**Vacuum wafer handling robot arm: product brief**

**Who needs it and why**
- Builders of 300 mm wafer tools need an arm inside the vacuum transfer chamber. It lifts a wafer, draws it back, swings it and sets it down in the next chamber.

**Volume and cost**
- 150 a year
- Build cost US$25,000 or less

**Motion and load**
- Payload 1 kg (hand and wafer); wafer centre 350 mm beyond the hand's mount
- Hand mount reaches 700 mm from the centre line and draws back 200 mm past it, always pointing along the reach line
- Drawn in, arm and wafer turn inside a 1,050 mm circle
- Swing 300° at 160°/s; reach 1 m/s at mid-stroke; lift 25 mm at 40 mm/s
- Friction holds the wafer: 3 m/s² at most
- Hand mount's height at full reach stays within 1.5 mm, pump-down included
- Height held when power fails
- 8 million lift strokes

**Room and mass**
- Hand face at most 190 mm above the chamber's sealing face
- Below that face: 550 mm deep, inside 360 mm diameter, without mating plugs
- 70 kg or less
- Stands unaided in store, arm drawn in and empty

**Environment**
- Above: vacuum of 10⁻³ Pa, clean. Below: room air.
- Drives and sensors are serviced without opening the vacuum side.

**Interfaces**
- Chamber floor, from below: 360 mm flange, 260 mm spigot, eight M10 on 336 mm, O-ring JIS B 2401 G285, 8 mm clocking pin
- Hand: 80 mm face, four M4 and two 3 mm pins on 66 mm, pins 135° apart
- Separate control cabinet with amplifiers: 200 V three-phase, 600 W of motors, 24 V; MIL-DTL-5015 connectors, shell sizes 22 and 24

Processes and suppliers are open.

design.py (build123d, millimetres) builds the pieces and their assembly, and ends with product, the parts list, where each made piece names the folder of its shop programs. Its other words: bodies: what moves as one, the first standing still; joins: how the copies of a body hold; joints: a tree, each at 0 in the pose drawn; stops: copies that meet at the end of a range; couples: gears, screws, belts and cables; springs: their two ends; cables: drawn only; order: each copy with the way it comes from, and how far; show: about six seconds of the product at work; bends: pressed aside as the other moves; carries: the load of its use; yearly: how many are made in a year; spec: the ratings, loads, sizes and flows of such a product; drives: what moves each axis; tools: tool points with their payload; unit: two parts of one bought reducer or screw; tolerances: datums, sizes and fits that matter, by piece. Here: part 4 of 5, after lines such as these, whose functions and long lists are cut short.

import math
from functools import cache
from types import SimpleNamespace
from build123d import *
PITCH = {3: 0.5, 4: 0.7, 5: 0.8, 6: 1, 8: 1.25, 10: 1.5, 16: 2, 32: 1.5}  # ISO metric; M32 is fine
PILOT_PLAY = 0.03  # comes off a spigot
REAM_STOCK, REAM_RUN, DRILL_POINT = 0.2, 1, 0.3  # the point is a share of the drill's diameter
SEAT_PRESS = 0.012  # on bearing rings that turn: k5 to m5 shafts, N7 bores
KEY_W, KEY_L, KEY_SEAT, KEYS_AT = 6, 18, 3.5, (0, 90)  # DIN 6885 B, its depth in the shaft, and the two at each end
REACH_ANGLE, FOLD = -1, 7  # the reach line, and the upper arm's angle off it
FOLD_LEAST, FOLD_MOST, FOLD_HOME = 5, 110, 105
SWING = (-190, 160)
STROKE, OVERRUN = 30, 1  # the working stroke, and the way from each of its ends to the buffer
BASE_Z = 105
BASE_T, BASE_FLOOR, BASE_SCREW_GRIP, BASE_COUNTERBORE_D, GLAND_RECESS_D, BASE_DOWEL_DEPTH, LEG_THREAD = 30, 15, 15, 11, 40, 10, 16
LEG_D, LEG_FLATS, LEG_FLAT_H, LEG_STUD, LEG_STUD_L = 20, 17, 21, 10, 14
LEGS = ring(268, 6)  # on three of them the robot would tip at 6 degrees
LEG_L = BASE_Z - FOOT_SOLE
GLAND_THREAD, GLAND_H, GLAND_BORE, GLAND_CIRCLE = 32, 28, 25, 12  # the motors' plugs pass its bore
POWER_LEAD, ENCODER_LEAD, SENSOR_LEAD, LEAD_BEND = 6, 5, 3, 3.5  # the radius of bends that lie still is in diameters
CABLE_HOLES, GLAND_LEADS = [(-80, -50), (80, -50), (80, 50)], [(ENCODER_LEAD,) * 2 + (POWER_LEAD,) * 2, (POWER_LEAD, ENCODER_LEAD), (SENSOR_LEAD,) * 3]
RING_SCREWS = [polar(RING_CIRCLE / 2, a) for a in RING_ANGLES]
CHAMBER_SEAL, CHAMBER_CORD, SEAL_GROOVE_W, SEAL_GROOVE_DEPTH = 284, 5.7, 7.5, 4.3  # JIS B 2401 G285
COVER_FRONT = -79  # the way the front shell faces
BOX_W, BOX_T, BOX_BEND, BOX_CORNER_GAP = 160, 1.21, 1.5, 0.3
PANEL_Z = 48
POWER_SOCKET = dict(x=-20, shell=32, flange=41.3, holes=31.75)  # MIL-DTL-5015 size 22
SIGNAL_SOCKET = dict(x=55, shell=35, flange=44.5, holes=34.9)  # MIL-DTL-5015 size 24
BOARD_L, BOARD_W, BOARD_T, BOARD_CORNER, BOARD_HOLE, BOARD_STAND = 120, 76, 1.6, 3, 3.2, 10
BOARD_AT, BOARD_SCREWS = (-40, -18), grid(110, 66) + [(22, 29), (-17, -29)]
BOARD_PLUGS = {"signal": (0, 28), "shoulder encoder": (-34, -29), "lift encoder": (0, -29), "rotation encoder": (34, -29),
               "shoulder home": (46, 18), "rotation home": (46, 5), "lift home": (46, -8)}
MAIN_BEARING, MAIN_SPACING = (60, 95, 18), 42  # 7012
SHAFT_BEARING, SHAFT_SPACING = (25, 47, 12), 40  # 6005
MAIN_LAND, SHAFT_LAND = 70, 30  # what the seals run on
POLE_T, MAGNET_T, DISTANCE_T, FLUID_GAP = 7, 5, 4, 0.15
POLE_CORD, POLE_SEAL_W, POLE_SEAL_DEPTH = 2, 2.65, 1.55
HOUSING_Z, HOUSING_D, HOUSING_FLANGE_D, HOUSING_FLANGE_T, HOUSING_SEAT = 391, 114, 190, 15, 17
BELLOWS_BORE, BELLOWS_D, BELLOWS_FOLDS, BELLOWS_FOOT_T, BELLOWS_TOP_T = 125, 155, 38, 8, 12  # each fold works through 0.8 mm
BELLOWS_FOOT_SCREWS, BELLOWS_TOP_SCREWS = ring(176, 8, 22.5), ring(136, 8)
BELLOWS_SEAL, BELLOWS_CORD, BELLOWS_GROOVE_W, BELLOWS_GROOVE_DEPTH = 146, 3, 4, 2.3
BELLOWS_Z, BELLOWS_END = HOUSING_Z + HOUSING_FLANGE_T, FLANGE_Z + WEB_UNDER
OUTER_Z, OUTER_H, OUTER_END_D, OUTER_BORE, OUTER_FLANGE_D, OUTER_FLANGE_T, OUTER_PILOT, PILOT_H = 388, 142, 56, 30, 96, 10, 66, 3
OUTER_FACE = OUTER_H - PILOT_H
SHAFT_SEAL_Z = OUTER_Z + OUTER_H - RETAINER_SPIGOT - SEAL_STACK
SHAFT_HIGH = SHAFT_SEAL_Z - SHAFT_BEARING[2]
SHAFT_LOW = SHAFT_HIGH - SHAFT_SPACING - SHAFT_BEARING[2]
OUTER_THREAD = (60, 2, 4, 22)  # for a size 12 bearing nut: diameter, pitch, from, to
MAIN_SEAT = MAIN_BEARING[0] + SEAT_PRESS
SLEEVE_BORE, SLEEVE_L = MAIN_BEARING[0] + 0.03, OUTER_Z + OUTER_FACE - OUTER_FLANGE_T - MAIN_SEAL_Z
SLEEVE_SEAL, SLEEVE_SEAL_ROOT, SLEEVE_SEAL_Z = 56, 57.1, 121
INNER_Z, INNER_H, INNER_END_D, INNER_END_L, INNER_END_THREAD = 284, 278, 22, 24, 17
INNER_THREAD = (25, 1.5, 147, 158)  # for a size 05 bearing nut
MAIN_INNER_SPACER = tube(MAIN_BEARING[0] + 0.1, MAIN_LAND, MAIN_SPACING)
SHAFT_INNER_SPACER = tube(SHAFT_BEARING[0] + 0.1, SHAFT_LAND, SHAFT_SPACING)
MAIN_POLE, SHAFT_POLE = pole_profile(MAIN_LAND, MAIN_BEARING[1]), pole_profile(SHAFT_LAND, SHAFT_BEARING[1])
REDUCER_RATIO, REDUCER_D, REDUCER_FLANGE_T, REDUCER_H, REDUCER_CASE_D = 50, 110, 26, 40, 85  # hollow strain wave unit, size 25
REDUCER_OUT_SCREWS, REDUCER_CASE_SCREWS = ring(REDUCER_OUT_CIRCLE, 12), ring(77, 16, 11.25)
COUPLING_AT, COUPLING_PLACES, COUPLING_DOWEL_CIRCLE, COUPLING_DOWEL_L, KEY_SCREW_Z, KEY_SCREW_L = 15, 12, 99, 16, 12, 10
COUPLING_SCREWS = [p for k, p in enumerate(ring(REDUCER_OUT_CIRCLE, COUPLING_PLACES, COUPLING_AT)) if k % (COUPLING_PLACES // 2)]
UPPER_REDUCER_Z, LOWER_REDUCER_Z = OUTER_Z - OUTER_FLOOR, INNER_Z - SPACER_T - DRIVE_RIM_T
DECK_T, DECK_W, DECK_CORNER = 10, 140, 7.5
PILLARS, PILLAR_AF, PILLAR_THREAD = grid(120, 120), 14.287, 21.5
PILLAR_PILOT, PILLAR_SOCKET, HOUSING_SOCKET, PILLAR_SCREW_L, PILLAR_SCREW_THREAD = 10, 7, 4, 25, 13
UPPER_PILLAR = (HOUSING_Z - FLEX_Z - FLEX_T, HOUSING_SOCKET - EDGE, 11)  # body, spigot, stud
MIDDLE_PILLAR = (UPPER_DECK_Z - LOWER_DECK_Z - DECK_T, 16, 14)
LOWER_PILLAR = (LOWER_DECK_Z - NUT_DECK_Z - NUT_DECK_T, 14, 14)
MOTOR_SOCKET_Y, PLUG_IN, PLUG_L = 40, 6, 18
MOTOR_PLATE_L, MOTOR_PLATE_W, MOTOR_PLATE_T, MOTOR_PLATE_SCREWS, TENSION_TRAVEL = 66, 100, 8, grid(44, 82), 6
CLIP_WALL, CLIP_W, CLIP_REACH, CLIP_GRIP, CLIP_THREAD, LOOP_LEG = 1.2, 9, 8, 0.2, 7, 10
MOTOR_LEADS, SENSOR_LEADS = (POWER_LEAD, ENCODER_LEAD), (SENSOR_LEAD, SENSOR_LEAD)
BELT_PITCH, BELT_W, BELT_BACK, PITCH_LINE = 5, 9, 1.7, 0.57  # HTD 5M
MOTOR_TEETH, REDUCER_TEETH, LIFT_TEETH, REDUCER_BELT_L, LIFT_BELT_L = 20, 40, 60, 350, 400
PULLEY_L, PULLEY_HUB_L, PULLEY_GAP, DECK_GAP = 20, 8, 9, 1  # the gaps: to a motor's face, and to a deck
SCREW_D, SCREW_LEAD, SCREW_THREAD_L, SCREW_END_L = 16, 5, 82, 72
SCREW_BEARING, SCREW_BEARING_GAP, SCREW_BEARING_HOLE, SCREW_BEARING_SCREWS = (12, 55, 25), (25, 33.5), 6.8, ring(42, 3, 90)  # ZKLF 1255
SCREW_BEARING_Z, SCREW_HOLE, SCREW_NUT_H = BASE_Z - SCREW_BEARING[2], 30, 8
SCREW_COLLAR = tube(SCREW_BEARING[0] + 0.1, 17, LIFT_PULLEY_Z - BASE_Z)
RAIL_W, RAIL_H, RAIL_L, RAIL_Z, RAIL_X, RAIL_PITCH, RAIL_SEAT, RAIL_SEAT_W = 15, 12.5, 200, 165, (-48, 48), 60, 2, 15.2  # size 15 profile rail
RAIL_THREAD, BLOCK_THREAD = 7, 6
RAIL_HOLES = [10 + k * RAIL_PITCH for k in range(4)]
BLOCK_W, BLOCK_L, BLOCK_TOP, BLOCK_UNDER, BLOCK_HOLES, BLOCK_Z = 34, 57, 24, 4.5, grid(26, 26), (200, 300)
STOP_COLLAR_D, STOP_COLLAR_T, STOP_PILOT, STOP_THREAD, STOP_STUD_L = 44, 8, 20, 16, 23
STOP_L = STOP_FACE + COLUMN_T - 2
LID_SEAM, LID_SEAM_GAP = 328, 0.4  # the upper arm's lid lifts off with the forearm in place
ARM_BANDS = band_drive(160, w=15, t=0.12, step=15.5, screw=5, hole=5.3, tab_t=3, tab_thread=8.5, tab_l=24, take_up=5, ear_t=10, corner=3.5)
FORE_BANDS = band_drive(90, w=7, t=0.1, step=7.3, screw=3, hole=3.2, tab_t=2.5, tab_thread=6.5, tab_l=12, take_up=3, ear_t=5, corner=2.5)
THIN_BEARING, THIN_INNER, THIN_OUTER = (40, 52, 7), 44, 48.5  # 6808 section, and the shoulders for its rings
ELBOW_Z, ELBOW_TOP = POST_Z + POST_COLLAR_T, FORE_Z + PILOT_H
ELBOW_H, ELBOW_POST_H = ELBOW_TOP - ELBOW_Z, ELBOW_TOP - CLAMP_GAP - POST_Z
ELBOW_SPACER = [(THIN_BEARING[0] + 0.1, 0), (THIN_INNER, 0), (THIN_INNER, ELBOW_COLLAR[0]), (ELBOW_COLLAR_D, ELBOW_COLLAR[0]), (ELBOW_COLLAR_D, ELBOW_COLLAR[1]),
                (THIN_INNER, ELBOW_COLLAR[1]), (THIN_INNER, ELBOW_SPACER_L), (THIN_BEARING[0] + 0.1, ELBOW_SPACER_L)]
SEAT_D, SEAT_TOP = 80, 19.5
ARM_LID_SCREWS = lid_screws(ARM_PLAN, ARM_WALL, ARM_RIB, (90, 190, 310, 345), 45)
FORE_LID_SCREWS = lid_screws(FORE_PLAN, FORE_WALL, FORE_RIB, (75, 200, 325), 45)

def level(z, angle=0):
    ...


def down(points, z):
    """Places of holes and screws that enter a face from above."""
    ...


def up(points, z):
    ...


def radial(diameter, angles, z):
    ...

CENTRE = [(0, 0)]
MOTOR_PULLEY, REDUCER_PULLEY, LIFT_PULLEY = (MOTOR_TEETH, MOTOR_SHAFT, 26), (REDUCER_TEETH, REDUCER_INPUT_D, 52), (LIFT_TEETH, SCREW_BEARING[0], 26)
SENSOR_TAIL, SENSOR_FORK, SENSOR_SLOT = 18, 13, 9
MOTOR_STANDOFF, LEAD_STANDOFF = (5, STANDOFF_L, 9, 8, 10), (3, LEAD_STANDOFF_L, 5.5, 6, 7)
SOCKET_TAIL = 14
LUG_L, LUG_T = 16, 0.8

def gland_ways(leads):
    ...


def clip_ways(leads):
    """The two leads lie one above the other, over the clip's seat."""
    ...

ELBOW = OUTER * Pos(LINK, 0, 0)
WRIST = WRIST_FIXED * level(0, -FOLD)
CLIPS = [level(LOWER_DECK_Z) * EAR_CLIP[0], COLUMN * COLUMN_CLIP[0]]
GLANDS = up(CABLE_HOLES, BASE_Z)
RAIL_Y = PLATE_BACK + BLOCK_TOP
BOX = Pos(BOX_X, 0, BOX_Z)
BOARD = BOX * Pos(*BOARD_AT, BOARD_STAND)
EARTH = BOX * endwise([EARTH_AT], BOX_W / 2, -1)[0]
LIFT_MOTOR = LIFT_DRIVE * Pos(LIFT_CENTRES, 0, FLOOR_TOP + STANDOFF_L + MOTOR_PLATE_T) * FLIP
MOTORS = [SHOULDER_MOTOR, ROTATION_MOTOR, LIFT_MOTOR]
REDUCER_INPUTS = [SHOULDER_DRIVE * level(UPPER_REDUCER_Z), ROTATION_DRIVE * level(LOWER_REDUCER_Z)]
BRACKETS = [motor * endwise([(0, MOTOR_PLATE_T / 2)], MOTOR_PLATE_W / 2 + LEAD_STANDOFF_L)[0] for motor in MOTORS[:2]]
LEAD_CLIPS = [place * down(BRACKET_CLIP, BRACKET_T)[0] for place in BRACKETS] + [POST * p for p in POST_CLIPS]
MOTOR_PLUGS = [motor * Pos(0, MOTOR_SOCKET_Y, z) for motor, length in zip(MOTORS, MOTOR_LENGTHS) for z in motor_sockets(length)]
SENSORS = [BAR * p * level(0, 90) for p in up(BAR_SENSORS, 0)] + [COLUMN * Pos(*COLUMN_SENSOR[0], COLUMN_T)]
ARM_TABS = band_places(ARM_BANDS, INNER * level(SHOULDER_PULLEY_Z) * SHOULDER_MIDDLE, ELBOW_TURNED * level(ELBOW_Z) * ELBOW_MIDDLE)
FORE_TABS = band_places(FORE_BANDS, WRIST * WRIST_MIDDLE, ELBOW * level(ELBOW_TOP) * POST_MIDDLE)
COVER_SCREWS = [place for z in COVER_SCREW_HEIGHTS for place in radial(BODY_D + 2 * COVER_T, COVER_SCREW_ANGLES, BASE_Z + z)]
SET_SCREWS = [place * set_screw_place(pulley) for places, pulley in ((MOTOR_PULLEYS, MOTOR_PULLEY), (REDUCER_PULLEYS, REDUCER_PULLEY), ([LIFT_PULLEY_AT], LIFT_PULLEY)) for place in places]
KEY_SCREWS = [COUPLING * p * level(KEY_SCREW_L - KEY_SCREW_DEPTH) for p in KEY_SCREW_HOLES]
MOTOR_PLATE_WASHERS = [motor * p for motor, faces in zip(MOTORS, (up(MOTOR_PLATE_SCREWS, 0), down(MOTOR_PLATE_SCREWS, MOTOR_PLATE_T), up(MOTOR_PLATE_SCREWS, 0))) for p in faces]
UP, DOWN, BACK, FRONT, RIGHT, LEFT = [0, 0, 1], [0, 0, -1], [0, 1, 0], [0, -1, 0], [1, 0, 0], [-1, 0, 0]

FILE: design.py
ALUMINIUM, SHEET_ALUMINIUM, STAINLESS, FREE_STAINLESS = "aluminium 6061-T6", "aluminium 5052-H32", "stainless steel 304", "stainless steel 303"
MAGNETIC_STAINLESS, BEARING_STEEL = "stainless steel 430", "bearing steel 100Cr6"
HARD_STAINLESS = "stainless steel 420"
SPRING_STAINLESS = "stainless spring steel 301"


def each(piece, last=1, first=1):
    return [f"{piece}-{k}" for k in range(first, last + 1)]


def one(piece, k=1):
    return each(piece, k, k)


def xyz(place):
    return [round(v, 3) for v in place.position]


def way_of(place, axis=(0, 0, 1)):
    """One of a place's own axes, in the product's frame."""
    return [round(v, 5) for v in (place * Pos(*axis)).position - place.position]


def put(copies, way=UP, travel=40):
    return {"put": copies, "from": way, "travel": travel}


def group(name, first, *steps):
    return {"group": name, "steps": [{"put": first}, *steps]}


def bearing(name, k=1):
    return one(name + " outer ring", k) + one(name + " inner ring", k)


def wound(belt):
    return {"put": belt, "in_place": "wound"}


def seal_steps(size):
    """Distance ring, pole, magnet and pole go into their bore from the vacuum side."""
    # Each pole is dosed while it lies open, the lower one through the magnet's bore; the ten rings bear some 2.5 bar. The spindle is then tested with helium.
    steps = [put(one(f"{size} distance ring"), UP, 80)]
    for k in (1, 2):
        steps += [group(f"{size} pole {k}", one(f"{size} seal pole", k), put(one(f"{size} pole O-ring", k), UP, 8)), put([f"@{size} pole {k}"], UP, 80)]
        steps += [put(one(f"{size} seal magnet"), UP, 80)] * (k == 1) + [{"put": one(f"{size} seal fluid", k), "in_place": "poured"}]
    return steps + [put(one(f"{size} seal retainer"), UP, 60), put(each(f"{size} retainer screw", {"Main": 6, "Shaft": 4}[size]))]


def motor_group(k, case, rotor):
    out, back = way_of(MOTORS[k - 1]), way_of(MOTORS[k - 1], (0, 0, -1))
    return group(f"motor {k}", one("Motor plate", k), put(case + rotor, back), put(each("Motor screw", 4 * k, 4 * k - 3), back, 15),
                 put(one("Motor pulley", k), out), put(one("Set screw", k), way_of(SET_SCREWS[k - 1]), 10),
                 *[put(each("Lead standoff", 2 * k, 2 * k - 1), way_of(place), 8) for place in BRACKETS[k - 1:k]])


def motor_screws(k):
    way = way_of(MOTOR_PLATE_WASHERS[4 * k - 1])
    return [put(each("Motor plate washer", 4 * k, 4 * k - 3), way, 5), put(each("Motor plate screw", 4 * k, 4 * k - 3), way, 18)]


def reducer(k):
    return one("Reducer case", k) + one("Wave generator", k) + one("Reducer output", k)


def output_screws(k):
    count = len(REDUCER_OUT_SCREWS)
    return each("Reducer output screw", count * k, count * (k - 1) + 1)


def reducer_pulley(k):
    return [put(one("Reducer pulley", k), DOWN, 60), put(one("Set screw", 3 + k), way_of(SET_SCREWS[2 + k]), 10)]


def band_steps(k, belt, small, large, places):
    """On a bench jig that holds both pulleys: the lower band with its tab and clamp from below, the large pulley, and the upper band from above."""
    # Each clamp is screwed on before its band is wound, so that the band's run does not lie over the screws
    return [put(one(belt) + one(f"{small} tab", k) + one(f"{large} tab", k), (DOWN, UP)[k - 1], 30),
            *[put(one(f"{small} tab screw", n), way_of(places.screws[n - 1]), 10) for n in (2 * k - 1, 2 * k)],
            *[put([f"@{large.lower()} pulley"], UP, 40)] * (k == 1)]


def jack_steps(large, places, travel, aside):
    """The bands are tensioned in the link. The lower screw comes down between them, and goes in under the pulley's upper half."""
    lower, upper = places.jacks
    return [{"put": one(f"{large} jack screw", 1), "path": [way_of(lower, (0, 0, travel[0])), aside, [0, 0, 40]]},
            put(one(f"{large} jack screw", 2), way_of(upper), travel[1])]


ELBOW_LID_SCREWS, SHOULDER_LID_SCREWS = ([f"Lid screw-{k}" for k, (x, _) in enumerate(ARM_LID_SCREWS, 1) if (x > LID_SEAM) == beyond] for beyond in (True, False))
FOREARM_LID_SCREWS = each("Lid screw", len(ARM_LID_SCREWS + FORE_LID_SCREWS), len(ARM_LID_SCREWS) + 1)

ORDER = [
    # the vacuum spindle
    {"put": one("Seal housing")},
    put(bearing("Main bearing", 1), UP, 115), put(one("Main outer spacer"), UP, 100), put(one("Main inner spacer"), UP, 100), put(bearing("Main bearing", 2), UP, 50),
    *seal_steps("Main"),
    group("inner shaft", one("Inner shaft"), put(bearing("Shaft bearing", 2), DOWN, 220), put(one("Shaft inner spacer"), DOWN, 210),
          put(one("Shaft outer spacer"), DOWN, 210), put(bearing("Shaft bearing", 1), DOWN, 170), put(one("Shaft locknut"), DOWN, 160)),
    group("shafts", one("Outer shaft"), put(one("Sleeve O-ring"), DOWN, 125), put(one("Seal sleeve"), DOWN, 135), put(["@inner shaft"], UP, 250), *seal_steps("Shaft")),
    put(["@shafts"], UP, 235), put(one("Main locknut"), DOWN, 120),
    # the two drives, hung under it; later the shoulder's belt passes through the inner shaft's coupling, with the covers and the sensor bar off
    put(one("Outer shaft dowel", 1), DOWN, 15), put(one("Outer drive flange"), DOWN, 110), put(each("Drive flange screw", 6), DOWN, 20), put(each("Upper pillar", 4), DOWN, 25),
    group("spindle deck", one("Spindle deck"), put(each("Deck dowel", 2), BACK, 10)),
    put(reducer(1), DOWN, 120), put(output_screws(1), DOWN), put(one("Flex plate"), DOWN, 90), put(one("Clamp ring"), DOWN, 90),
    put(each("Flex plate screw", len(REDUCER_CASE_SCREWS)), DOWN, 20), put(each("Deck shim", 4), DOWN, 5), put(["@spindle deck"], DOWN, 90),
    put(each("Middle pillar", 4), DOWN, 35), *reducer_pulley(1),
    put(each("Motor standoff", 4), DOWN, 12), motor_group(1, one("Arm motor", 1), one("Arm motor rotor", 1)), put(["@motor 1"], DOWN, 60),
    wound(one("Reducer belt", 1)), *motor_screws(1),
    group("coupled reducer", reducer(2), put(one("Output ring"), UP, 10), put(output_screws(2), DOWN), put(each("Coupling spacer", 2), UP, 10),
          put(one("Inner drive flange"), UP, 10), put(each("Coupling dowel", 2), UP, 20), put(each("Coupling screw", len(COUPLING_SCREWS)), UP, 25)),
    put(each("Shaft key", 2), DOWN, 25), put(["@coupled reducer"], DOWN, 120), *[put(one("Key screw", k), way_of(place), 12) for k, place in enumerate(KEY_SCREWS, 1)],
    put(one("Reducer deck"), DOWN, 90), put(each("Lower pillar", 4), DOWN, 35), put(each("Reducer case screw", len(REDUCER_CASE_SCREWS)), DOWN, 20), *reducer_pulley(2),
    motor_group(2, one("Arm motor", 2), one("Arm motor rotor", 2)), put(["@motor 2"], RIGHT, 80), wound(one("Reducer belt", 2)), *motor_screws(2),
    # the lift; later its belt passes under the screw's end with the bearing holder off, and the rotation's belt over its top at full lift
    group("nut deck", one("Nut deck"), put(one("Ball nut") + one("Ball screw"), UP, 110), put(each("Ball nut screw", 6), UP, 25)),
    put(["@nut deck"], DOWN, 70), put(each("Pillar screw", 4), DOWN, 35),
    put(one("Lift pulley"), DOWN, 80), put(one("Set screw", 6), way_of(SET_SCREWS[5]), 10), put(one("Screw collar"), DOWN, 55), wound(one("Lift belt")),
    group("guide", one("Carriage plate"), put(each("Block pin", 2), BACK, 18),
          put(one("Rail", 1) + each("Rail block", 2), BACK, 10), put(one("Rail", 2) + each("Rail block", 4, 3), BACK, 10),
          put(each("Block screw", 16), FRONT, 20), put(one("Lift flag"), BACK, 10)),
    put(["@guide"], BACK, 45), put(each("Carriage screw", 6), BACK, 22),
    group("column", one("Rail column"), put(one("Lift stop pin"), FRONT, 45), put(one("Lift stop washer"), BACK, 25), put(one("Lift stop nut"), BACK, 20),
          put(one("Lift buffer"), FRONT, 10), put(one("Home sensor", 3), FRONT, 22),
          put(each("Sensor screw", 6, 5), FRONT, 10), put(each("Column dowel", 2), DOWN, 10), put(each("Column dowel", 4, 3), UP, 10)),
    put(["@column"], BACK, 45), put(each("Rail washer", 8), BACK, 5), put(each("Rail screw", 8), BACK, 30),
    group("base", one("Base plate"), put(one("Cable gland") + one("Rotation gland") + one("Sensor gland"), DOWN, 20), put(each("Motor standoff", 8, 5), UP, 12)),
    put(["@base"], DOWN, 90), put(each("Frame screw", 3), DOWN, 30), put(one("Bearing holder"), DOWN, 55), put(each("Holder screw", 4), DOWN, 20),
    put(bearing("Screw bearing"), DOWN, 40), put(one("Screw locknut"), DOWN, 15), put(each("Screw bearing screw", 3), DOWN, 40),
    # its motor comes over the belt from the front, drops into the slack loop, and is drawn out along its slots to tension it
    motor_group(3, one("Lift motor"), one("Lift motor rotor")), {"put": ["@motor 3"], "path": [[0, TENSION_TRAVEL / 2, 0], [0, 0, 10.8], [0, -100, 0]]}, *motor_screws(3),
    put(one("Front post"), FRONT, 40), put(each("Post screw", 2), DOWN, 30),
    # the vacuum wall
    group("bellows", one("Bellows lower flange") + one("Bellows") + one("Bellows upper flange"), put(one("Bellows O-ring", 1), DOWN, 5), put(one("Bellows O-ring", 2), UP, 5)),
    put(["@bellows"], UP, 165), put(each("Bellows lower screw", 8), UP, 20),
    put(one("Neck"), UP, 195), put(each("Frame screw", 8, 4), UP, 30),
    group("flange", one("Mounting flange"), put(one("Neck dowel"), DOWN, 10)), put(["@flange"], UP, 105),
    *[{"put": one("Neck screw", k), "path": [[0, 0, -27], [x / 7, y / 7, 0]]} for k, (x, y) in enumerate(RING_SCREWS, 1)],
    put(each("Bellows upper screw", 8), UP, 35), put(one("Chamber O-ring"), UP, 85),
    put(one("Boss cover"), UP, 50), put(each("Boss cover screw", 6), UP, 15),
    # wiring, covers and legs; the rear cover also springs on and off sideways, by 4 mm
    *[put(one(plug, k), way_of(MOTORS[k - 1], (0, 1, 0)), 8) for k in (1, 2, 3) for plug in ("Motor plug", "Encoder plug")],
    group("sensor bar", one("Sensor bar"), put(each("Home sensor", 2), LEFT, 22), put(each("Sensor screw", 4), LEFT, 10)),
    {"put": ["@sensor bar"], "path": [[11, 0, 0], [0, 9, -21], [100, 0, 0]]}, put(each("Sensor bar screw", 2), RIGHT, 12),
    put(each("Lead bracket", 2), FRONT, 5), put(each("Bracket screw", 4), FRONT, 10),
    *[step for k, (clip, place) in enumerate(zip(each("Cable clip", 2) + each("Lead clip", 4), CLIPS + LEAD_CLIPS), 1)
      for step in (put([clip], way_of(place), 5), put(one("Clip screw", k), way_of(place), 10))],
    group("box", one("Connector box"), put(each("Board standoff", len(BOARD_SCREWS)), DOWN, 12), put(each("Clinch nut", 8), FRONT, 5), put(each("Clinch nut", 12, 9), RIGHT, 5),
          put(one("Earth stud"), BACK, 14), put(one("Earth washer"), FRONT, 14), put(one("Earth lug"), FRONT, 14), put(one("Earth nut"), FRONT, 12),
          put(one("Power connector") + one("Signal connector"), BACK, 18), put(each("Connector screw", 8), BACK, 10),
          put(one("Junction board"), UP, 85), put(each("Board screw", len(BOARD_SCREWS)), UP, 10)),
    put(["@box"], DOWN, 40), put(each("Box screw", 4), DOWN, 10), put(one("Box hatch"), LEFT, 10), put(each("Hatch screw", 4), LEFT, 10),
    put(one("Rear cover"), DOWN, 285), put(one("Front cover"), way_of(level(0, COVER_FRONT), (1, 0, 0)), 140),
    *[put(one(piece, k) + one(piece, k + 4), way_of(COVER_SCREWS[k - 1]), 10) for k in range(1, 5) for piece in ("Cover washer", "Cover screw")],
    put(each("Leg", len(LEGS)), DOWN, 20), put(each("Foot", len(LEGS)), DOWN, 35),
    # the hubs, which stay on the shafts
    put(one("Outer shaft dowel", 2), UP, 10), put(one("Shoulder hub"), UP, 75), put(each("Hub screw", 6), UP, 25), put(one("Outer shaft dowel", 3), UP, 10),
    put(each("Shaft key", 4, 3), UP, 25), group("pulley hub", one("Pulley hub"), put(one("Pulley dowel"), UP, 10)), put(["@pulley hub"], UP, 25),
    put(one("Wedge lock washer"), UP, 15), put(one("Shaft end screw"), UP, 35),
    # the arm is built and trimmed on a stand with like hubs, and goes on whole; the elbow and wrist pulleys take their dowels while they lie loose on the anvil
    group("arm", one("Upper arm"), put(one("Elbow post dowel", 1), UP, 6), put(one("Elbow post"), UP, 45), put(each("Elbow post screw", 6), DOWN, 20),
          group("shoulder pulley", one("Shoulder pulley"), put(one("Reach stop pin"), DOWN, 22), put(one("Reach buffer"), DOWN, 12)),
          group("upper arm drive", one("Elbow pulley"), put(bearing("Elbow bearing", 1), DOWN, 10), put(one("Elbow spacer"), UP, 36), put(bearing("Elbow bearing", 2), UP, 10),
                put(one("Forearm dowel", 1), UP, 8), *band_steps(1, "Upper arm belt", "Elbow", "Shoulder", ARM_TABS),
                *band_steps(2, "Upper arm return belt", "Elbow", "Shoulder", ARM_TABS)),
          put(["@upper arm drive"], UP, 50), *jack_steps("Shoulder", ARM_TABS, (70, 31), [50, 30, 0]), put(one("Elbow lid"), UP, 30), put(ELBOW_LID_SCREWS, UP, 10),
          put(one("Forearm"), UP, 22), put(each("Forearm screw", 6), UP, 12), put(one("Forearm dowel", 2), UP, 8),
          put(one("Elbow post dowel", 2), UP, 6), group("wrist pulley", one("Wrist pulley"), put(bearing("Wrist bearing"), UP, 14), put(one("Hand seat dowel"), UP, 8)),
          group("forearm drive", one("Post pulley"), *band_steps(1, "Forearm belt", "Post", "Wrist", FORE_TABS), *band_steps(2, "Forearm return belt", "Post", "Wrist", FORE_TABS)),
          put(["@forearm drive"], UP, 25), put(each("Post pulley screw", 3), UP, 26), put(one("Wrist post"), UP, 15), put(each("Wrist post screw", 4), UP, 18),
          *jack_steps("Wrist", FORE_TABS, (19, 17), [-30, 0, 0]), put(one("Hand seat"), UP, 10), put(each("Hand seat screw", 4), UP, 18),
          put(one("Forearm lid"), UP, 10), put(FOREARM_LID_SCREWS, UP, 10)),
    put(["@arm"], UP, 45), put(each("Upper arm screw", 6), UP, 55), put(each("Shoulder pulley screw", 6), UP, 30),
    put(one("Upper arm lid"), UP, 30), put(SHOULDER_LID_SCREWS, UP, 10),
]


def listed(steps):
    return [copy for step in steps for copy in (listed(step["steps"]) if "group" in step else step["put"]) if copy[0] != "@"]


def every(*pieces):
    """All copies of these pieces."""
    return [copy for copy in listed(ORDER) if copy.rpartition("-")[0] in pieces]


def pairs(first, second, join):
    return [[a, b, join] for a, b in zip(first, second if len(second) > 1 else second * len(first))]


def made(name, material, finish, **more):
    return {name: {"folder": name.lower().replace(" ", "_"), "material": material, "finish": finish, **more}}


def bought(what, *names, **more):
    return {name: {"bought": what, **more} for name in names}


def threads(places, size, depth, male=False, pitch=None):
    return [{"male": male, "d": size, "pitch": pitch or PITCH[size], "from": xyz(p), "to": xyz(p * level(-depth))} for p in places]


def screw(standard, *names):
    # Screws and set screws on the air side go in with thread lock
    return bought(standard, *names, finish="stainless steel")


def strong_screw(standard, *names):
    return bought(standard + ", class 12.9", *names, finish="blackened steel")


def clinch_part(standard, name):
    """The hardened kind, made for stainless sheet."""
    return bought(standard, name, material=HARD_STAINLESS, finish="stainless steel")


def vacuum_screw(standard, *names):
    return bought(standard + ", vented, silver-plated", *names, finish="stainless steel")


def band_set(drive, link, small, large):
    """Each band is bought with its tab welded on, and with the clamp for its other end."""
    what = f"high-yield steel belt {drive.w} x {drive.t}, one end punched, with its clamp plate, the other welded to a tab with a self-locking M{drive.screw} thread"
    return {**bought(what, f"{link} belt", f"{link} return belt", material=SPRING_STAINLESS, finish="stainless steel", flexible=True),
            **bought(what, f"{small} tab", material=STAINLESS, finish="stainless steel"),
            **bought(what, f"{large} tab", material=STAINLESS, finish="stainless steel", threads=threads(down(CENTRE, 0), drive.screw, drive.tab_l - drive.screw))}


def standoff(name, size, length, flats, stud, thread):
    return bought(f"hexagon standoff M{size} x {length}, male and female", name, material=FREE_STAINLESS, finish="stainless steel",
                  threads=threads(down(CENTRE, 0), size, stud, male=True) + threads(down(CENTRE, length), size, thread))


def gland(name, leads):
    return bought(f"cable gland M{GLAND_THREAD} x 1.5, long thread, with split insert for leads of {', '.join(map(str, leads))}", name, material="PA6", finish="grey plastic",
                  threads=threads(down(CENTRE, 0), GLAND_THREAD, BASE_FLOOR, male=True))


def ball_bearing(what, name, grams, outer=0.65):
    steel = HARD_STAINLESS if "440C" in what else BEARING_STEEL
    return {**bought(what, name + " outer ring", material=steel, finish="steel", grams=outer * grams),
            **bought(what, name + " inner ring", material=steel, finish="steel", grams=(1 - outer) * grams)}


def locknut(name, size, pitch, height):
    return bought(f"self-locking bearing nut with friction ring, M{size} x {pitch}", name, material="steel C45", finish="steel",
                  threads=threads(down(CENTRE, height), size, height, pitch=pitch))


def toothed_pulley(name, pulley, grams):
    teeth, bore, hub = pulley
    return bought(f"HTD 5M pulley, {teeth} teeth, 5 mm pitch, bore {bore}", name, material=ALUMINIUM, finish="aluminium", grams=grams,
                  threads=threads(radial(hub, [90], PULLEY_HUB_L / 2), 4, (hub - bore) / 2))


def pillar_threads(length, spigot, stud):
    return threads(down(CENTRE, length + spigot + stud), 8, stud - 2 * PITCH[8], male=True) + threads(up(CENTRE, PILLAR_SOCKET), 8, PILLAR_THREAD - PILLAR_SOCKET)


def locknut_thread(size, pitch, start, end):
    return threads(up(CENTRE, start), size, end - start, male=True, pitch=pitch)


def fit(d, z, band, x=0, **more):
    """A diameter, by a point on its skin at that height (negative: on the side away from the keys); the band lies on the size as drawn."""
    return {"at": [x, d / 2, z], "size": band, **more}


def seal_face(d, z):
    return {"at": [0, d / 2, z], "place": 0.05, "ra": 0.8}


def pillar_holes(z):
    return [{"at": [x, y, z], "d": PILLAR_PILOT, "size": "H7", "position": 0.03} for x, y in PILLARS]


def seats(face, *rounds, more=()):
    """The tolerances of a turned piece: the face that it seats on, and its seats and pilots, each as diameter, height and band."""
    return {"general": "ISO 2768-fH", "datums": [[0, d / 2, z] for d, z, *_ in (face, rounds[0])], "features": [fit(*size, ra=0.8) for size in rounds] + list(more)}


def slip_ring(profile, band):
    """The same for a spacer that slips over a shaft (H) or into a bore (h)."""
    (bore, _), (outside, _) = profile[:2]
    return seats(((bore + outside) / 2, 0), (bore if band[0] == "H" else outside, 2, band))


def level_faces(seat, register, *faces, more=()):
    """The tolerances of a piece in the chain that keeps the wafer level: points on its seat and its register, and on the faces held to them."""
    return {"general": "ISO 2768-fH", "datums": [list(seat), list(register)], "features": [{"at": list(at), "place": place} for at, place in faces] + list(more)}


def deck_faces(*more, thick=DECK_T):
    """The pillars' holes are held to the rear edge."""
    return level_faces((0, 55, 0), (0, DECK_W / 2, DECK_T / 2), ((0, 55, thick), 0.02), more=pillar_holes(DECK_T / 2) + list(more))


def hinge(name, on, moves, place, **more):
    return {"name": name, "type": "hinge", "on": on, "moves": moves, "at": xyz(place), "axis": UP, **more}


ARM_MOTOR = "AC servo motor 200 V 200 W, 0.64 N m, 3000 rpm, with multi-turn absolute encoder"
BRAKE_MOTOR = ARM_MOTOR + " and 24 V spring-applied brake 1.27 N m"
REDUCER = "hollow-shaft strain wave reducer, size 25, 50:1, with cross-roller bearing"
BALL_SCREW = "ball screw 16 x 5 with flanged nut"
RAIL = "profile rail guide size 15, 200 long, tapped from below, with two blocks"
BELLOWS = f"edge-welded bellows 125 x 155, {BELLOWS_FOLDS} convolutions of AM350 for 10 million strokes of 32, with 316L flanges"
REACH = (FOLD - FOLD_MOST, FOLD - FOLD_LEAST)
LIFT = (-OVERRUN, STROKE + OVERRUN)


def lead(d, finish, *runs):
    """A cable along runs of (body, corners), with every corner rounded; a corner's fourth number is its own radius."""
    corners = [(body, Vector(*p[:3]), p[3] if p[3:] else LEAD_BEND * d) for body, run in runs for p in run]
    ways = [(b[1] - a[1]).normalized() for a, b in zip(corners, corners[1:])]
    points = [(*corners[0][:2], ways[0])]
    for (body, corner, radius), before, after in zip(corners[1:], ways, ways[1:]):
        half = math.radians(before.get_angle(after)) / 2
        run, rise = radius * math.tan(half), radius * (1 / math.cos(half) - 1)
        arc = [(body, corner - before * run, before), (body, corner + (after - before).normalized() * rise, (before + after).normalized()), (body, corner + after * run, after)]
        points = points[:-1] + arc[1:] if (arc[0][1] - points[-1][1]).length < 0.1 else points + arc  # the crown of a loop belongs to neither body
    return {"d": d, "finish": finish, "through": [[body, [round(v, 2) for v in p], [round(v, 3) for v in way]] for body, p, way in points + [(*corners[-1][:2], ways[-1])]]}


def through_base(hole, way, below, above):
    x, y = gland_ways(GLAND_LEADS[hole])[way]
    return [xyz(GLANDS[hole] * Pos(x, y, z)) for z in (GLAND_H + below, -BASE_FLOOR - above)]


def in_clip(clip, leads, n):
    x, z = clip_ways(leads)[n]
    return xyz(clip * Pos(x, 0, z))


def rolling(fixed, moving, way, approach, rise, onward):
    """The runs of a lead that comes into its fixed clip from rise beyond it, rolls in a loop that stands (1) or hangs (-1), and leaves its moving clip."""
    radius = math.dist(fixed[:2], moving[:2]) / 2
    crown = way * (max(way * fixed[2], way * moving[2]) + LOOP_LEG + radius)
    return (("frame", approach + [(*fixed[:2], fixed[2] - way * rise), (*fixed[:2], crown, radius)]),
            ("carriage", [(*moving[:2], crown, radius), (*moving[:2], onward[0][2]), *onward]))


def to_arm_motor(k, n, approach, rise):
    """The power lead (0) or the encoder's (1): the shoulder's loop stands, and the rotation's hangs."""
    fixed, moving = (in_clip(clip, MOTOR_LEADS, n) for clip in LEAD_CLIPS[k::2][::-1])
    return rolling(fixed, moving, (1, -1)[k], approach, rise, [at_plug(2 * k + n, 0)])


def to_shaft_sensor(k, approach, rise, *onward):
    fixed, moving = (in_clip(clip, SENSOR_LEADS, 1 - k) for clip in CLIPS[::-1])
    frame, (body, corners) = rolling(fixed, moving, -1, approach, rise, [(*moving[:2], moving[2] + 2 * LOOP_LEG)])
    return frame, (body, corners[:-1] + list(onward))


def at_plug(k, out):
    return xyz(MOTOR_PLUGS[k] * Pos(0, PLUG_L - PLUG_IN + out, 0))


def into_plug(k, out):
    return [at_plug(k, out), at_plug(k, 0)]


def from_board(plug, rise):
    return [xyz(BOARD * Pos(*BOARD_PLUGS[plug], BOARD_T + z)) for z in (0, rise)]


def from_panel(socket, x, z, out):
    return [xyz(BOX * Pos(socket["x"] + x, BOX_W / 2 - SOCKET_TAIL - y, PANEL_Z + z)) for y in (0, out)]


def into_sensor(k, out):
    return [xyz(SENSORS[k] * level(-SENSOR_TAIL - z)) for z in (out, 0)]


# Supply, all from the controller's cabinet, which holds the fuses, the three servo amplifiers and the two-channel stop circuit
# (a stop cuts the amplifiers and lets the brake close):
#   200 V three-phase, 1.6 A rated and 5.8 A peak a motor: power connector > red leads (4 x 0.75 mm2) > shoulder, rotation and lift motors
#   24 V 0.3 A, switched by the lift's amplifier: power connector > two more cores of the lift motor's lead > brake
#   protective earth: power connector > green-yellow wire > stud of the box, and in each motor lead
#   24 V 0.5 A: signal connector > grey harness > junction board > black leads > three home sensors, whose outputs go back the same way
#   5 V 0.45 A from the board's converter, and 3.6 V from its cell: green leads > three encoders, whose serial pairs go back to the amplifiers
# The six leads that follow the lift are continuous-flex cable (PUR sheath, class 6 cores, rated for 10 million bends at 7.5 diameters). Over the whole
# stroke their loops keep a radius of 46 (power), 42 (encoders) and 30 (sensors).
CABLES = [
    lead(POWER_LEAD, "red plastic", *to_arm_motor(0, 0, from_panel(POWER_SOCKET, -6, 2, 24) + [(-84, 0, 54)] + through_base(0, 2, 23, 30) + [(-54, -105, 175)], 56)),
    lead(ENCODER_LEAD, "green plastic", *to_arm_motor(0, 1, from_board("shoulder encoder", 18) + through_base(0, 1, 11, 29) + [(-82, -114, 200)], 60)),
    lead(POWER_LEAD, "red plastic", *to_arm_motor(1, 0, from_panel(POWER_SOCKET, 6, -4, 36) + [(84, -9, 51)] + through_base(1, 0, 23, 8) + [(76, -85, 156), (56, -88, 306)], 49)),
    lead(ENCODER_LEAD, "green plastic", *to_arm_motor(1, 1, from_board("rotation encoder", 27) + through_base(1, 1, 21, 10) + [(62, -82, 155), (59, -100, 291)], 30)),
    lead(POWER_LEAD, "red plastic", ("frame", from_panel(POWER_SOCKET, -2, -7, 30) + [(-74, -4, 54)] + through_base(0, 3, 23, 32) + [(-76, -95, 200)] + into_plug(4, 23))),
    lead(ENCODER_LEAD, "green plastic", ("frame", from_board("lift encoder", 27) + through_base(0, 0, 21, 16) + [(-78, -103, 195)] + into_plug(5, 32))),
    lead(SENSOR_LEAD, "black plastic", *to_shaft_sensor(0, from_board("shoulder home", 23) + through_base(2, 1, 23, 22) + [(100, 98, 160), (100, 98, 260)], 14,
                                                        (90, 43, 300), *into_sensor(0, 12))),
    lead(SENSOR_LEAD, "black plastic", *to_shaft_sensor(1, from_board("rotation home", 20) + through_base(2, 2, 26, 14) + [(92, 104, 154), (98, 104, 274)], 24,
                                                        *into_sensor(1, 14))),
    lead(SENSOR_LEAD, "black plastic", ("frame", from_board("lift home", 20) + through_base(2, 0, 28, 20) + [(98, 108, 142), (60, 134, 164)] + into_sensor(2, 14))),
    lead(8, "grey plastic", ("frame", from_panel(SIGNAL_SOCKET, 0, 0, 35) + from_board("signal", 38)[::-1])),
    lead(3, "#9acd32 plastic", ("frame", from_panel(POWER_SOCKET, -4, 8, 14) + [(-24, 50, 91)] + [xyz(EARTH * Pos(0, LUG_L + y, BOX_T + 2.5)) for y in (15, 0)])),
]

product = {
    "name": "Vacuum wafer handling robot arm",
    "yearly": 150,
    "pieces": {
        # The links are cut from stretched, stress-relieved plate (T651)
        **{name: entry for piece in ("Mounting flange", "Neck", "Rail column", "Front post", "Carriage plate", "Spindle deck", "Reducer deck", "Nut deck", "Motor plate",
                                     "Shoulder hub", "Upper arm", "Forearm", "Shoulder pulley", "Wrist pulley", "Hand seat", "Bearing holder")
           for name, entry in made(piece, ALUMINIUM, "aluminium").items()},
        **{name: entry for piece in ("Screw collar", "Main inner spacer", "Main outer spacer", "Main distance ring", "Shaft inner spacer", "Shaft outer spacer",
                                     "Shaft distance ring", "Main seal retainer", "Shaft seal retainer", "Elbow post", "Elbow spacer", "Elbow pulley", "Post pulley",
                                     "Wrist post", "Connector box", "Box hatch", "Flex plate", "Clamp ring", "Coupling spacer", "Sensor bar", "Lead bracket")
           for name, entry in made(piece, STAINLESS, "stainless steel").items()},
        **made("Main seal pole", MAGNETIC_STAINLESS, "stainless steel"), **made("Shaft seal pole", MAGNETIC_STAINLESS, "stainless steel"),
        **made("Seal sleeve", MAGNETIC_STAINLESS, "stainless steel"), **made("Outer shaft", STAINLESS, "stainless steel", threads=locknut_thread(*OUTER_THREAD)),
        **made("Inner shaft", MAGNETIC_STAINLESS, "stainless steel", threads=locknut_thread(*INNER_THREAD)),
        **{name: entry for piece in ("Boss cover", "Upper arm lid", "Elbow lid", "Forearm lid") for name, entry in made(piece, SHEET_ALUMINIUM, "aluminium").items()},
        **made("Front cover", STAINLESS, "polished stainless steel"), **made("Rear cover", STAINLESS, "polished stainless steel"),
        **{name: entry for piece in ("Outer drive flange", "Inner drive flange", "Output ring", "Pulley hub") for name, entry in made(piece, "aluminium 7075-T6", "aluminium").items()},
        **made("Base plate", ALUMINIUM, "aluminium", threads=threads(up(LEGS, 0), LEG_STUD, LEG_THREAD) + threads(up(CABLE_HOLES, 0), GLAND_THREAD, BASE_FLOOR)),
        **made("Seal housing", STAINLESS, "stainless steel", threads=threads(down(PILLARS, HOUSING_FLANGE_T), 8, HOUSING_FLANGE_T - HOUSING_SOCKET - REAM_RUN)),
        **made("Leg", FREE_STAINLESS, "stainless steel", threads=threads(down(CENTRE, LEG_L + LEG_STUD_L), LEG_STUD, LEG_STUD_L - 2 * PITCH[LEG_STUD], male=True)),
        **made("Lift stop pin", FREE_STAINLESS, "stainless steel",
               threads=threads(down(CENTRE, STOP_L + STOP_STUD_L), STOP_THREAD, STOP_STUD_L - 2 * PITCH[STOP_THREAD], male=True)),
        **made("Upper pillar", FREE_STAINLESS, "stainless steel", threads=pillar_threads(*UPPER_PILLAR)),
        **made("Middle pillar", FREE_STAINLESS, "stainless steel", threads=pillar_threads(*MIDDLE_PILLAR)),
        **made("Lower pillar", FREE_STAINLESS, "stainless steel", threads=pillar_threads(*LOWER_PILLAR)),
        **made("Junction board", "FR4", "green plastic"),

        **bought(ARM_MOTOR, "Arm motor", material=ALUMINIUM, finish="black paint", grams=820),
        **bought(ARM_MOTOR, "Arm motor rotor", material="steel C45", finish="steel", grams=280),

        **bought(BRAKE_MOTOR, "Lift motor", material=ALUMINIUM, finish="black paint", grams=1320),
        **bought(BRAKE_MOTOR, "Lift motor rotor", material="steel C45", finish="steel", grams=280),
        **bought(REDUCER, "Reducer case", material="steel C45", finish="steel", grams=750, threads=threads(up(REDUCER_CASE_SCREWS, -REDUCER_H), 4, 9)),
        **bought(REDUCER, "Reducer output", material="steel C45", finish="blackened steel", grams=950),
        **bought(REDUCER, "Wave generator", material="steel C45", finish="steel", grams=400),
        **bought(BALL_SCREW, "Ball screw", material="steel C45", finish="steel", grams=160, threads=threads(up(CENTRE, -SCREW_END_L), 12, 13, male=True, pitch=1)),
        **bought(BALL_SCREW, "Ball nut", material="steel C45", finish="steel", grams=190),
        **bought(RAIL, "Rail", material="steel C45", finish="steel", grams=240, threads=threads(up([(0, y) for y in RAIL_HOLES], 0), 5, RAIL_THREAD)),
        **bought(RAIL, "Rail block", material="steel C45", finish="steel", grams=150, threads=threads(down(BLOCK_HOLES, BLOCK_TOP), 4, BLOCK_THREAD)),
        **toothed_pulley("Motor pulley", MOTOR_PULLEY, 30), **toothed_pulley("Reducer pulley", REDUCER_PULLEY, 90), **toothed_pulley("Lift pulley", LIFT_PULLEY, 220),
        **bought(f"toothed belt HTD {REDUCER_BELT_L}-5M-{BELT_W}, 5 mm pitch", "Reducer belt", material="rubber CR", finish="black rubber", grams=12),
        **bought(f"toothed belt HTD {LIFT_BELT_L}-5M-{BELT_W}, 5 mm pitch", "Lift belt", material="rubber CR", finish="black rubber", grams=14),
        **band_set(ARM_BANDS, "Upper arm", "Elbow", "Shoulder"), **band_set(FORE_BANDS, "Forearm", "Post", "Wrist"),
        **ball_bearing("angular contact ball bearing 7012, 60 x 95 x 18", "Main bearing", 410),
        **ball_bearing("ball bearing 6005, 25 x 47 x 12", "Shaft bearing", 80),
        **ball_bearing("double-row axial angular contact ball bearing ZKLF 1255, 12 x 55 x 25, preloaded, 24 kN static", "Screw bearing", 370, outer=0.8),
        **ball_bearing("thin-section angular contact ball bearing 71808, 40 x 52 x 7, 440C with vacuum grease", "Elbow bearing", 33),
        **ball_bearing("thin-section four-point ball bearing 40 x 52 x 7, preloaded by its maker, 440C with vacuum grease", "Wrist bearing", 33),
        **locknut("Main locknut", 60, 2, 11), **locknut("Shaft locknut", 25, 1.5, 7), **locknut("Screw locknut", 12, 1, SCREW_NUT_H),
        **bought(BELLOWS, "Bellows lower flange", material="stainless steel 316", finish="stainless steel"),
        **bought(BELLOWS, "Bellows upper flange", material="stainless steel 316", finish="stainless steel", threads=threads(down(BELLOWS_TOP_SCREWS, 0), 4, 10)),
        **bought(BELLOWS, "Bellows", material=SPRING_STAINLESS, finish="stainless steel", flexible=True),
        **bought("SmCo ring magnet 94.8 x 78 x 5, magnetised along its axis", "Main seal magnet", material="steel C45", finish="dark grey paint", grams=95),
        **bought("SmCo ring magnet 46.8 x 35 x 5, magnetised along its axis", "Shaft seal magnet", material="steel C45", finish="dark grey paint", grams=32),
        **bought("magnetic fluid for vacuum seals, PFPE base, 45 mT, 0.6 ml", "Main seal fluid", material="magnetic fluid", finish="black plastic", grams=1.2),
        **bought("magnetic fluid for vacuum seals, PFPE base, 45 mT, 0.25 ml", "Shaft seal fluid", material="magnetic fluid", finish="black plastic", grams=0.5),
        **{name: {"bought": f"ORING {bore}x{cord}", "material": "rubber FKM", "finish": "black rubber"} for name, bore, cord in (
            ("Chamber O-ring", CHAMBER_SEAL, CHAMBER_CORD), ("Bellows O-ring", BELLOWS_SEAL, BELLOWS_CORD), ("Sleeve O-ring", SLEEVE_SEAL, POLE_CORD),
            ("Main pole O-ring", MAIN_BEARING[1] - 2 * POLE_CORD, POLE_CORD), ("Shaft pole O-ring", SHAFT_BEARING[1] - 2 * POLE_CORD, POLE_CORD))},
        **bought("rubber leg tip for 20 mm rod", "Foot", material="rubber NBR", finish="black rubber"),
        **gland("Cable gland", GLAND_LEADS[0]), **gland("Rotation gland", GLAND_LEADS[1]), **gland("Sensor gland", GLAND_LEADS[2]),
        **bought(f"nylon twin cable clip that grips two leads of {SENSOR_LEAD}", "Cable clip", material="PA6", finish="white plastic"),
        **bought(f"nylon twin cable clip that grips leads of {POWER_LEAD} and {ENCODER_LEAD}", "Lead clip", material="PA6", finish="white plastic"),
        **bought("polyurethane buffer sleeve 26 x 16 x 6, 90 Shore A", "Lift buffer", material="TPU", finish="black rubber"),
        **bought("FKM buffer sleeve 18 x 10 x 4.5", "Reach buffer", material="rubber FKM", finish="black rubber"),
        **bought("slotted optical sensor 24 V 20 mA, 5 mm slot", "Home sensor", material="PBT-GF30", finish="black plastic", grams=4),
        **bought("keyed motor plug with latch and cable clamp, 6 poles, 250 V 9 A", "Motor plug", material="PBT-GF30 V0", finish="white plastic", grams=5),
        **bought("keyed encoder plug with latch and cable clamp, 6 poles", "Encoder plug", material="PBT-GF30", finish="black plastic", grams=5),
        **bought("panel connector MS3102 22-14, 19 poles, 250 V 13 A", "Power connector", material=ALUMINIUM, finish="#56603f paint", grams=50),
        **bought("panel connector MS3102 24-28, 24 poles", "Signal connector", material=ALUMINIUM, finish="#56603f paint", grams=58),
        **bought("ring terminal M4 for the earth wire", "Earth lug", material="copper", finish="tin"),
        **standoff("Motor standoff", *MOTOR_STANDOFF), **standoff("Lead standoff", *LEAD_STANDOFF),
        **clinch_part("STUD M4x12", "Earth stud"), **screw("ISO4032 M4", "Earth nut"), **clinch_part("CLINCH M3", "Clinch nut"), **clinch_part("STANDOFF M3x10", "Board standoff"),
        **screw("ISO7089 M4", "Cover washer"), **screw("ISO7089 M5", "Motor plate washer", "Rail washer"),
        **screw("ISO7089 M16", "Lift stop washer"), **screw("ISO4032 M16", "Lift stop nut"),
        **screw("ISO4026 M4x6", "Set screw"), **screw("ISO4026 M4x10", "Key screw"), **screw("ISO10642 M3x10", "Sensor bar screw"), **screw("ISO4762 M4x12", "Block screw"),
        **strong_screw("ISO4762 M4x16", "Flex plate screw", "Reducer case screw"), **strong_screw("ISO4762 M4x20", "Coupling screw"),
        **strong_screw("ISO4762 M4x35", "Reducer output screw"), **screw("ISO4762 M5x12", "Motor screw", "Drive flange screw"),
        **screw("ISO4762 M5x16", "Motor plate screw", "Bellows lower screw", "Holder screw"), **screw("ISO4762 M5x20", "Carriage screw"),
        **screw("ISO4762 M5x25", "Neck screw", "Rail screw"), **screw("ISO4762 M6x25", "Frame screw"), **screw("ISO4762 M6x35", "Screw bearing screw"),
        **bought(f"socket shoulder screw ISO 7379, {PILLAR_PILOT} x {PILLAR_SCREW_L}, M8", "Pillar screw", material=FREE_STAINLESS, finish="stainless steel",
                 threads=threads(up(CENTRE, -PILLAR_SCREW_L - PILLAR_SCREW_THREAD), 8, PILLAR_SCREW_THREAD, male=True)),
        **screw("ISO7380 M5x20", "Ball nut screw"), **screw("ISO7380 M5x25", "Post screw"),
        **screw("ISO7045 M3x8", "Connector screw", "Hatch screw", "Board screw", "Sensor screw", "Clip screw", "Bracket screw"),
        **screw("ISO7045 M4x8", "Cover screw", "Box screw"),
        **vacuum_screw("ISO4762 M3x16", "Wrist jack screw"), **vacuum_screw("ISO4762 M4x20", "Post pulley screw", "Bellows upper screw"),
        **vacuum_screw("ISO4762 M5x12", "Boss cover screw", "Upper arm screw", "Elbow post screw"), **vacuum_screw("ISO4762 M5x16", "Hub screw", "Shoulder pulley screw"),
        **vacuum_screw("ISO4762 M5x30", "Shoulder jack screw"), **vacuum_screw("ISO4762 M8x20", "Shaft end screw"),
        **vacuum_screw("ISO7380 M3x8", "Post tab screw", "Lid screw"), **vacuum_screw("ISO7380 M5x10", "Elbow tab screw"),
        **vacuum_screw("ISO10642 M3x10", "Shaft retainer screw"), **vacuum_screw("ISO10642 M3x16", "Hand seat screw"),
        **vacuum_screw("ISO10642 M4x10", "Main retainer screw", "Forearm screw"), **vacuum_screw("ISO10642 M4x16", "Wrist post screw"),
        **screw("ISO2338 3x8, with vent flat", "Elbow post dowel"), **screw("ISO2338 4x10, with vent flat", "Forearm dowel"),
        **screw("ISO2338 3x24", "Lift flag"), **screw("ISO2338 4x10", "Hand seat dowel"), **screw("ISO2338 4x16", "Block pin"),
        **screw("ISO2338 5x12", "Outer shaft dowel", "Neck dowel", "Pulley dowel"), **screw("ISO2338 5x16", "Column dowel", "Deck dowel"),
        **bought(f"pull dowel DIN 7979, 5 x {COUPLING_DOWEL_L}, tapped M3", "Coupling dowel", material=BEARING_STEEL, finish="steel"),
        **bought("hardened dowel pin ISO 8734 C1, 10 x 30", "Reach stop pin", material=HARD_STAINLESS, finish="steel"),
        **bought(f"parallel key DIN 6885 B, 6 x 6 x {KEY_L}", "Shaft key", material="stainless steel 316", finish="stainless steel"),
        **bought("pair of wedge lock washers 8.7 x 13.5 x 2", "Wedge lock washer", material="stainless steel 316", finish="stainless steel"),
        **bought("serrated lock washer DIN 6798 A, 4.3 x 8 x 0.5", "Earth washer", material=SPRING_STAINLESS, finish="stainless steel"),
        **bought("shim ring DIN 988, 10 x 16 x 1", "Deck shim", material="steel DC01", finish="steel"),
    },
    "bodies": {  # a belt counts with the link that it runs in
        "frame": one("Base plate"),
        "carriage": every("Seal housing", "Main bearing outer ring", "Main outer spacer", "Main distance ring", "Main seal pole", "Main pole O-ring", "Main seal magnet",
                          "Main seal fluid", "Main seal retainer", "Main retainer screw", "Bellows lower flange", "Bellows lower screw", "Upper pillar", "Middle pillar",
                          "Lower pillar", "Pillar screw", "Flex plate", "Clamp ring", "Flex plate screw", "Deck shim", "Spindle deck", "Deck dowel", "Reducer deck", "Nut deck",
                          "Reducer case", "Reducer case screw", "Reducer belt", "Arm motor", "Lead standoff", "Lead bracket", "Bracket screw", "Ball nut", "Ball nut screw",
                          "Carriage plate", "Carriage screw", "Rail block", "Block screw", "Block pin", "Lift flag", "Sensor bar", "Sensor bar screw")
        + one("Cable clip") + each("Lead clip", 2) + one("Clip screw") + each("Clip screw", 4, 3) + one("Bellows O-ring") + each("Motor plate", 2) + each("Motor screw", 8)
        + each("Motor standoff", 4) + each("Motor plate washer", 8) + each("Motor plate screw", 8) + each("Motor plug", 2) + each("Encoder plug", 2)
        + each("Home sensor", 2) + each("Sensor screw", 4),
        "inner shaft": every("Inner shaft", "Shaft bearing inner ring", "Shaft inner spacer", "Shaft locknut", "Shaft end screw", "Wedge lock washer", "Shaft key", "Inner drive flange",
                             "Key screw", "Coupling spacer", "Coupling screw", "Coupling dowel", "Output ring", "Pulley hub", "Pulley dowel", "Shoulder pulley screw",
                             "Shoulder pulley", "Shoulder tab", "Shoulder jack screw", "Reach stop pin", "Reach buffer") + one("Reducer output", 2) + output_screws(2),
        "upper arm": every("Outer shaft", "Seal sleeve", "Sleeve O-ring", "Main bearing inner ring", "Main inner spacer", "Main locknut", "Shaft bearing outer ring",
                           "Shaft outer spacer", "Shaft distance ring", "Shaft seal pole", "Shaft pole O-ring", "Shaft seal magnet", "Shaft seal fluid", "Shaft seal retainer",
                           "Shaft retainer screw", "Outer shaft dowel", "Outer drive flange", "Drive flange screw", "Shoulder hub", "Hub screw", "Upper arm", "Upper arm screw",
                           "Upper arm lid", "Elbow lid", "Upper arm belt", "Upper arm return belt", "Elbow post", "Elbow post screw", "Elbow post dowel",
                           "Elbow bearing inner ring", "Elbow spacer", "Post pulley", "Post pulley screw", "Post tab", "Post tab screw")
        + one("Reducer output") + output_screws(1) + SHOULDER_LID_SCREWS + ELBOW_LID_SCREWS,
        "forearm": every("Forearm", "Forearm screw", "Forearm dowel", "Forearm lid", "Forearm belt", "Forearm return belt", "Elbow pulley", "Elbow tab", "Elbow tab screw",
                         "Elbow bearing outer ring", "Wrist post", "Wrist post screw", "Wrist bearing inner ring") + FOREARM_LID_SCREWS,
        "wrist": every("Wrist pulley", "Wrist tab", "Wrist jack screw", "Wrist bearing outer ring", "Hand seat", "Hand seat screw", "Hand seat dowel"),
        "ball screw": every("Ball screw", "Lift pulley", "Screw collar", "Screw bearing inner ring", "Screw locknut") + one("Set screw", 6),
        "lift rotor": one("Lift motor rotor") + one("Motor pulley", 3) + one("Set screw", 3),
        **{f"{axis} rotor": one("Arm motor rotor", k) + one("Motor pulley", k) + one("Set screw", k) for k, axis in ((1, "shoulder"), (2, "rotation"))},
        **{f"{axis} input": one("Wave generator", k) + one("Reducer pulley", k) + one("Set screw", 3 + k) for k, axis in ((1, "shoulder"), (2, "rotation"))},
    },
    "joins": [
        *pairs(every("Foot"), every("Leg"), "press"),
        *pairs(every("Column dowel"), one("Rail column"), "press"), *pairs(one("Lift buffer"), one("Lift stop pin"), "press"),
        *pairs(one("Neck dowel"), one("Mounting flange"), "press"), *pairs(every("Deck dowel"), one("Spindle deck"), "press"),
        *pairs(every("Lift flag", "Block pin"), one("Carriage plate"), "press"), *pairs(every("Clinch nut", "Board standoff", "Earth stud"), one("Connector box"), "press"),
        # The plugs are pushed in and latch
        *pairs(every("Motor plug"), each("Arm motor", 2) + one("Lift motor"), "press"), *pairs(every("Encoder plug"), each("Arm motor", 2) + one("Lift motor"), "press"),
        *pairs(every("Main bearing inner ring") + each("Outer shaft dowel", 2), one("Outer shaft"), "press"), *pairs(one("Outer shaft dowel", 3), one("Shoulder hub"), "press"),
        *pairs(every("Shaft bearing inner ring"), one("Inner shaft"), "press"),
        *pairs(every("Coupling dowel"), one("Inner drive flange"), "press"), *pairs(one("Pulley dowel"), one("Pulley hub"), "press"),
        *pairs(one("Reach stop pin"), one("Shoulder pulley"), "press"), *pairs(one("Reach buffer"), one("Reach stop pin"), "press"),
        *pairs(every("Elbow bearing outer ring") + one("Forearm dowel"), one("Elbow pulley"), "press"),
        *pairs(every("Elbow post dowel"), one("Upper arm") + one("Elbow post"), "press"),
        *pairs(one("Hand seat dowel") + one("Wrist bearing outer ring"), one("Wrist pulley"), "press"),
        *pairs(one("Forearm dowel", 2), one("Forearm"), "press"), *pairs(one("Chamber O-ring"), one("Mounting flange"), "rests"),
    ],
    "joints": [
        {"name": "lift", "type": "slide", "on": "frame", "moves": "carriage", "at": [0, RAIL_Y - RAIL_H, sum(BLOCK_Z) / 2], "axis": UP, "range": list(LIFT)},
        # The outer shaft runs in the carriage and the inner one in it; rotation is both together, shoulder their difference
        hinge("rotation", "carriage", "inner shaft", level(LOWER_REDUCER_Z - 16), range=list(SWING)),
        hinge("shoulder", "inner shaft", "upper arm", level(SHAFT_HIGH), range=list(REACH)),
        hinge("elbow", "upper arm", "forearm", ELBOW * level(ELBOW_Z + ELBOW_H / 2), range=[-2 * a for a in REACH[::-1]]),
        hinge("wrist", "forearm", "wrist", WRIST * level(THIN_BEARING[2] / 2), range=list(REACH)),
        hinge("ball screw", "frame", "ball screw", level(BASE_Z - SCREW_BEARING[2] / 2)),
        hinge("lift rotor", "frame", "lift rotor", LIFT_MOTOR),
        *[hinge(f"{axis} input", "carriage", f"{axis} input", place * level(-REDUCER_H)) for axis, place in zip(("shoulder", "rotation"), REDUCER_INPUTS)],
        *[hinge(f"{axis} rotor", "carriage", f"{axis} rotor", place) for axis, place in zip(("shoulder", "rotation"), MOTORS)],
    ],
    "stops": [{"joint": "lift", "at": at, "between": ["Carriage plate-1", "Lift buffer-1"]} for at in LIFT],
    "couples": [
        # Each steel belt rides in a link that turns about its driving pulley, so the driven pulley turns backward on that link.
        *[{"follows": "elbow", "drive": "shoulder", "ratio": -ARM_BANDS.large / ARM_BANDS.small, "between": ["Elbow pulley-1", "Shoulder pulley-1"], "belt": belt}
          for belt in every("Upper arm belt", "Upper arm return belt")],
        *[{"follows": "wrist", "drive": "elbow", "ratio": -FORE_BANDS.small / FORE_BANDS.large, "between": ["Wrist pulley-1", "Post pulley-1"], "belt": belt}
          for belt in every("Forearm belt", "Forearm return belt")],
        {"follows": "ball screw", "drive": "lift", "ratio": -360 / SCREW_LEAD, "between": ["Ball screw-1", "Ball nut-1"], "unit": True},
        {"follows": "lift rotor", "drive": "ball screw", "ratio": LIFT_TEETH / MOTOR_TEETH, "between": ["Motor pulley-3", "Lift pulley-1"], "belt": "Lift belt-1"},
        # The shoulder's reducer and motor turn with the rotation as well
        *[couple for k, axis in ((1, "shoulder"), (2, "rotation")) for couple in (
            {"follows": f"{axis} input", "drive": axis, "ratio": -REDUCER_RATIO, "between": [f"Wave generator-{k}", f"Reducer output-{k}"], "unit": True},
            {"follows": f"{axis} rotor", "drive": f"{axis} input", "ratio": REDUCER_TEETH / MOTOR_TEETH, "between": [f"Motor pulley-{k}", f"Reducer pulley-{k}"], "belt": f"Reducer belt-{k}"})],
    ],
    # The jack screws carry the belts' ends round with their pulleys
    "bends": [[f"{belt}-1", f"{pulley} jack screw-{k}"] for link, pulley in (("Upper arm", "Shoulder"), ("Forearm", "Wrist"))
              for k, belt in enumerate((f"{link} belt", f"{link} return belt"), 1)],
    "springs": [{"copy": "Bellows-1", "from": ["frame", [0, 0, BELLOWS_END - BELLOWS_TOP_T]], "to": ["carriage", [0, 0, BELLOWS_Z + BELLOWS_FOOT_T]]}],
    "drives": [
        {"joint": "lift", "by": ["Lift motor-1", "Lift motor rotor-1"], "rated": 2000, "peak": 6000, "speed": 50, "brake": True},
        {"joint": "rotation", "by": ["Arm motor-2", "Arm motor rotor-2"], "rated": 39, "peak": 98, "speed": 180},
        {"joint": "shoulder", "by": ["Arm motor-1", "Arm motor rotor-1"], "rated": 39, "peak": 98, "speed": 120, "with": "rotation"},
    ],
    "tools": [{"on": "Hand seat-1", "at": xyz(WRIST * level(SEAT_TOP)), "payload_kg": 1}],
    "cables": CABLES,
    "order": ORDER,
    "show": [
        {"move": {"lift": STROKE}, "seconds": 0.7}, {"move": {"shoulder": -95}, "seconds": 1.3}, {"move": {"rotation": 150}, "seconds": 1.3},
        {"move": {"shoulder": -10}, "seconds": 1.2}, {"move": {"lift": 0}, "seconds": 0.7}, {"move": {"shoulder": -95}, "seconds": 1.2},
    ],
    "tolerances": {
        # At the worst of these bands 0.05 is left of the seals' gap of 0.15. Every face that an O-ring seals on is finished to Ra 0.8, along the ring.
        "Seal housing": seats((HOUSING_FLANGE_D - 10, 0), (MAIN_BEARING[1], HOUSING_SEAT + 10, "H6"), (BELLOWS_BORE - 0.05, HOUSING_FLANGE_T + 1, "h7"),
                              more=[seal_face(BELLOWS_SEAL + BELLOWS_CORD, HOUSING_FLANGE_T), *pillar_holes(HOUSING_SOCKET / 2)]),
        "Outer shaft": seats((OUTER_FLANGE_D - 3, OUTER_FACE), (MAIN_SEAT, OUTER_THREAD[3] + 10, "js6"), (SHAFT_BEARING[1], SHAFT_LOW - OUTER_Z + 10, "H6"),
                             (OUTER_PILOT - PILOT_PLAY, OUTER_FACE + 1, "h7"), (OUTER_END_D - PILOT_PLAY, 2, "h7"), (SLEEVE_SEAL_ROOT, SLEEVE_SEAL_Z, "h9")),
        "Seal sleeve": seats((MAIN_LAND - 5, 0), (SLEEVE_BORE, SLEEVE_L / 2, "H6"), more=[fit(MAIN_LAND, SLEEVE_L / 2, "h6", position=0.02, ra=0.4)]),
        "Inner shaft": seats((SHAFT_LAND - 2, SHAFT_SEAL_Z - INNER_Z), (SHAFT_BEARING[0] + SEAT_PRESS, INNER_THREAD[3] + 10, "js6"),
                             more=[fit(SHAFT_LAND, SHAFT_SEAL_Z - INNER_Z + 10, "h6", position=0.02, ra=0.4),
                                   *[fit(PILOT_PLAY - INNER_END_D, z, "h7") for z in (KEY_L / 2, INNER_H - KEY_L / 2)]]),
        **{f"{size} seal pole": seats((pole[1][0] - 6, 0), (pole[1][0], 1.5, "h6"), (pole[3][0], POLE_T / 2, "h9"), more=[fit(pole[0][0], POLE_T / 2, "H7", position=0.03)])
           for size, pole in (("Main", MAIN_POLE), ("Shaft", SHAFT_POLE))},
        **{name: slip_ring(profile, "H8") for name, profile in (("Main inner spacer", MAIN_INNER_SPACER), ("Shaft inner spacer", SHAFT_INNER_SPACER),
                                                                ("Elbow spacer", ELBOW_SPACER), ("Screw collar", SCREW_COLLAR))},
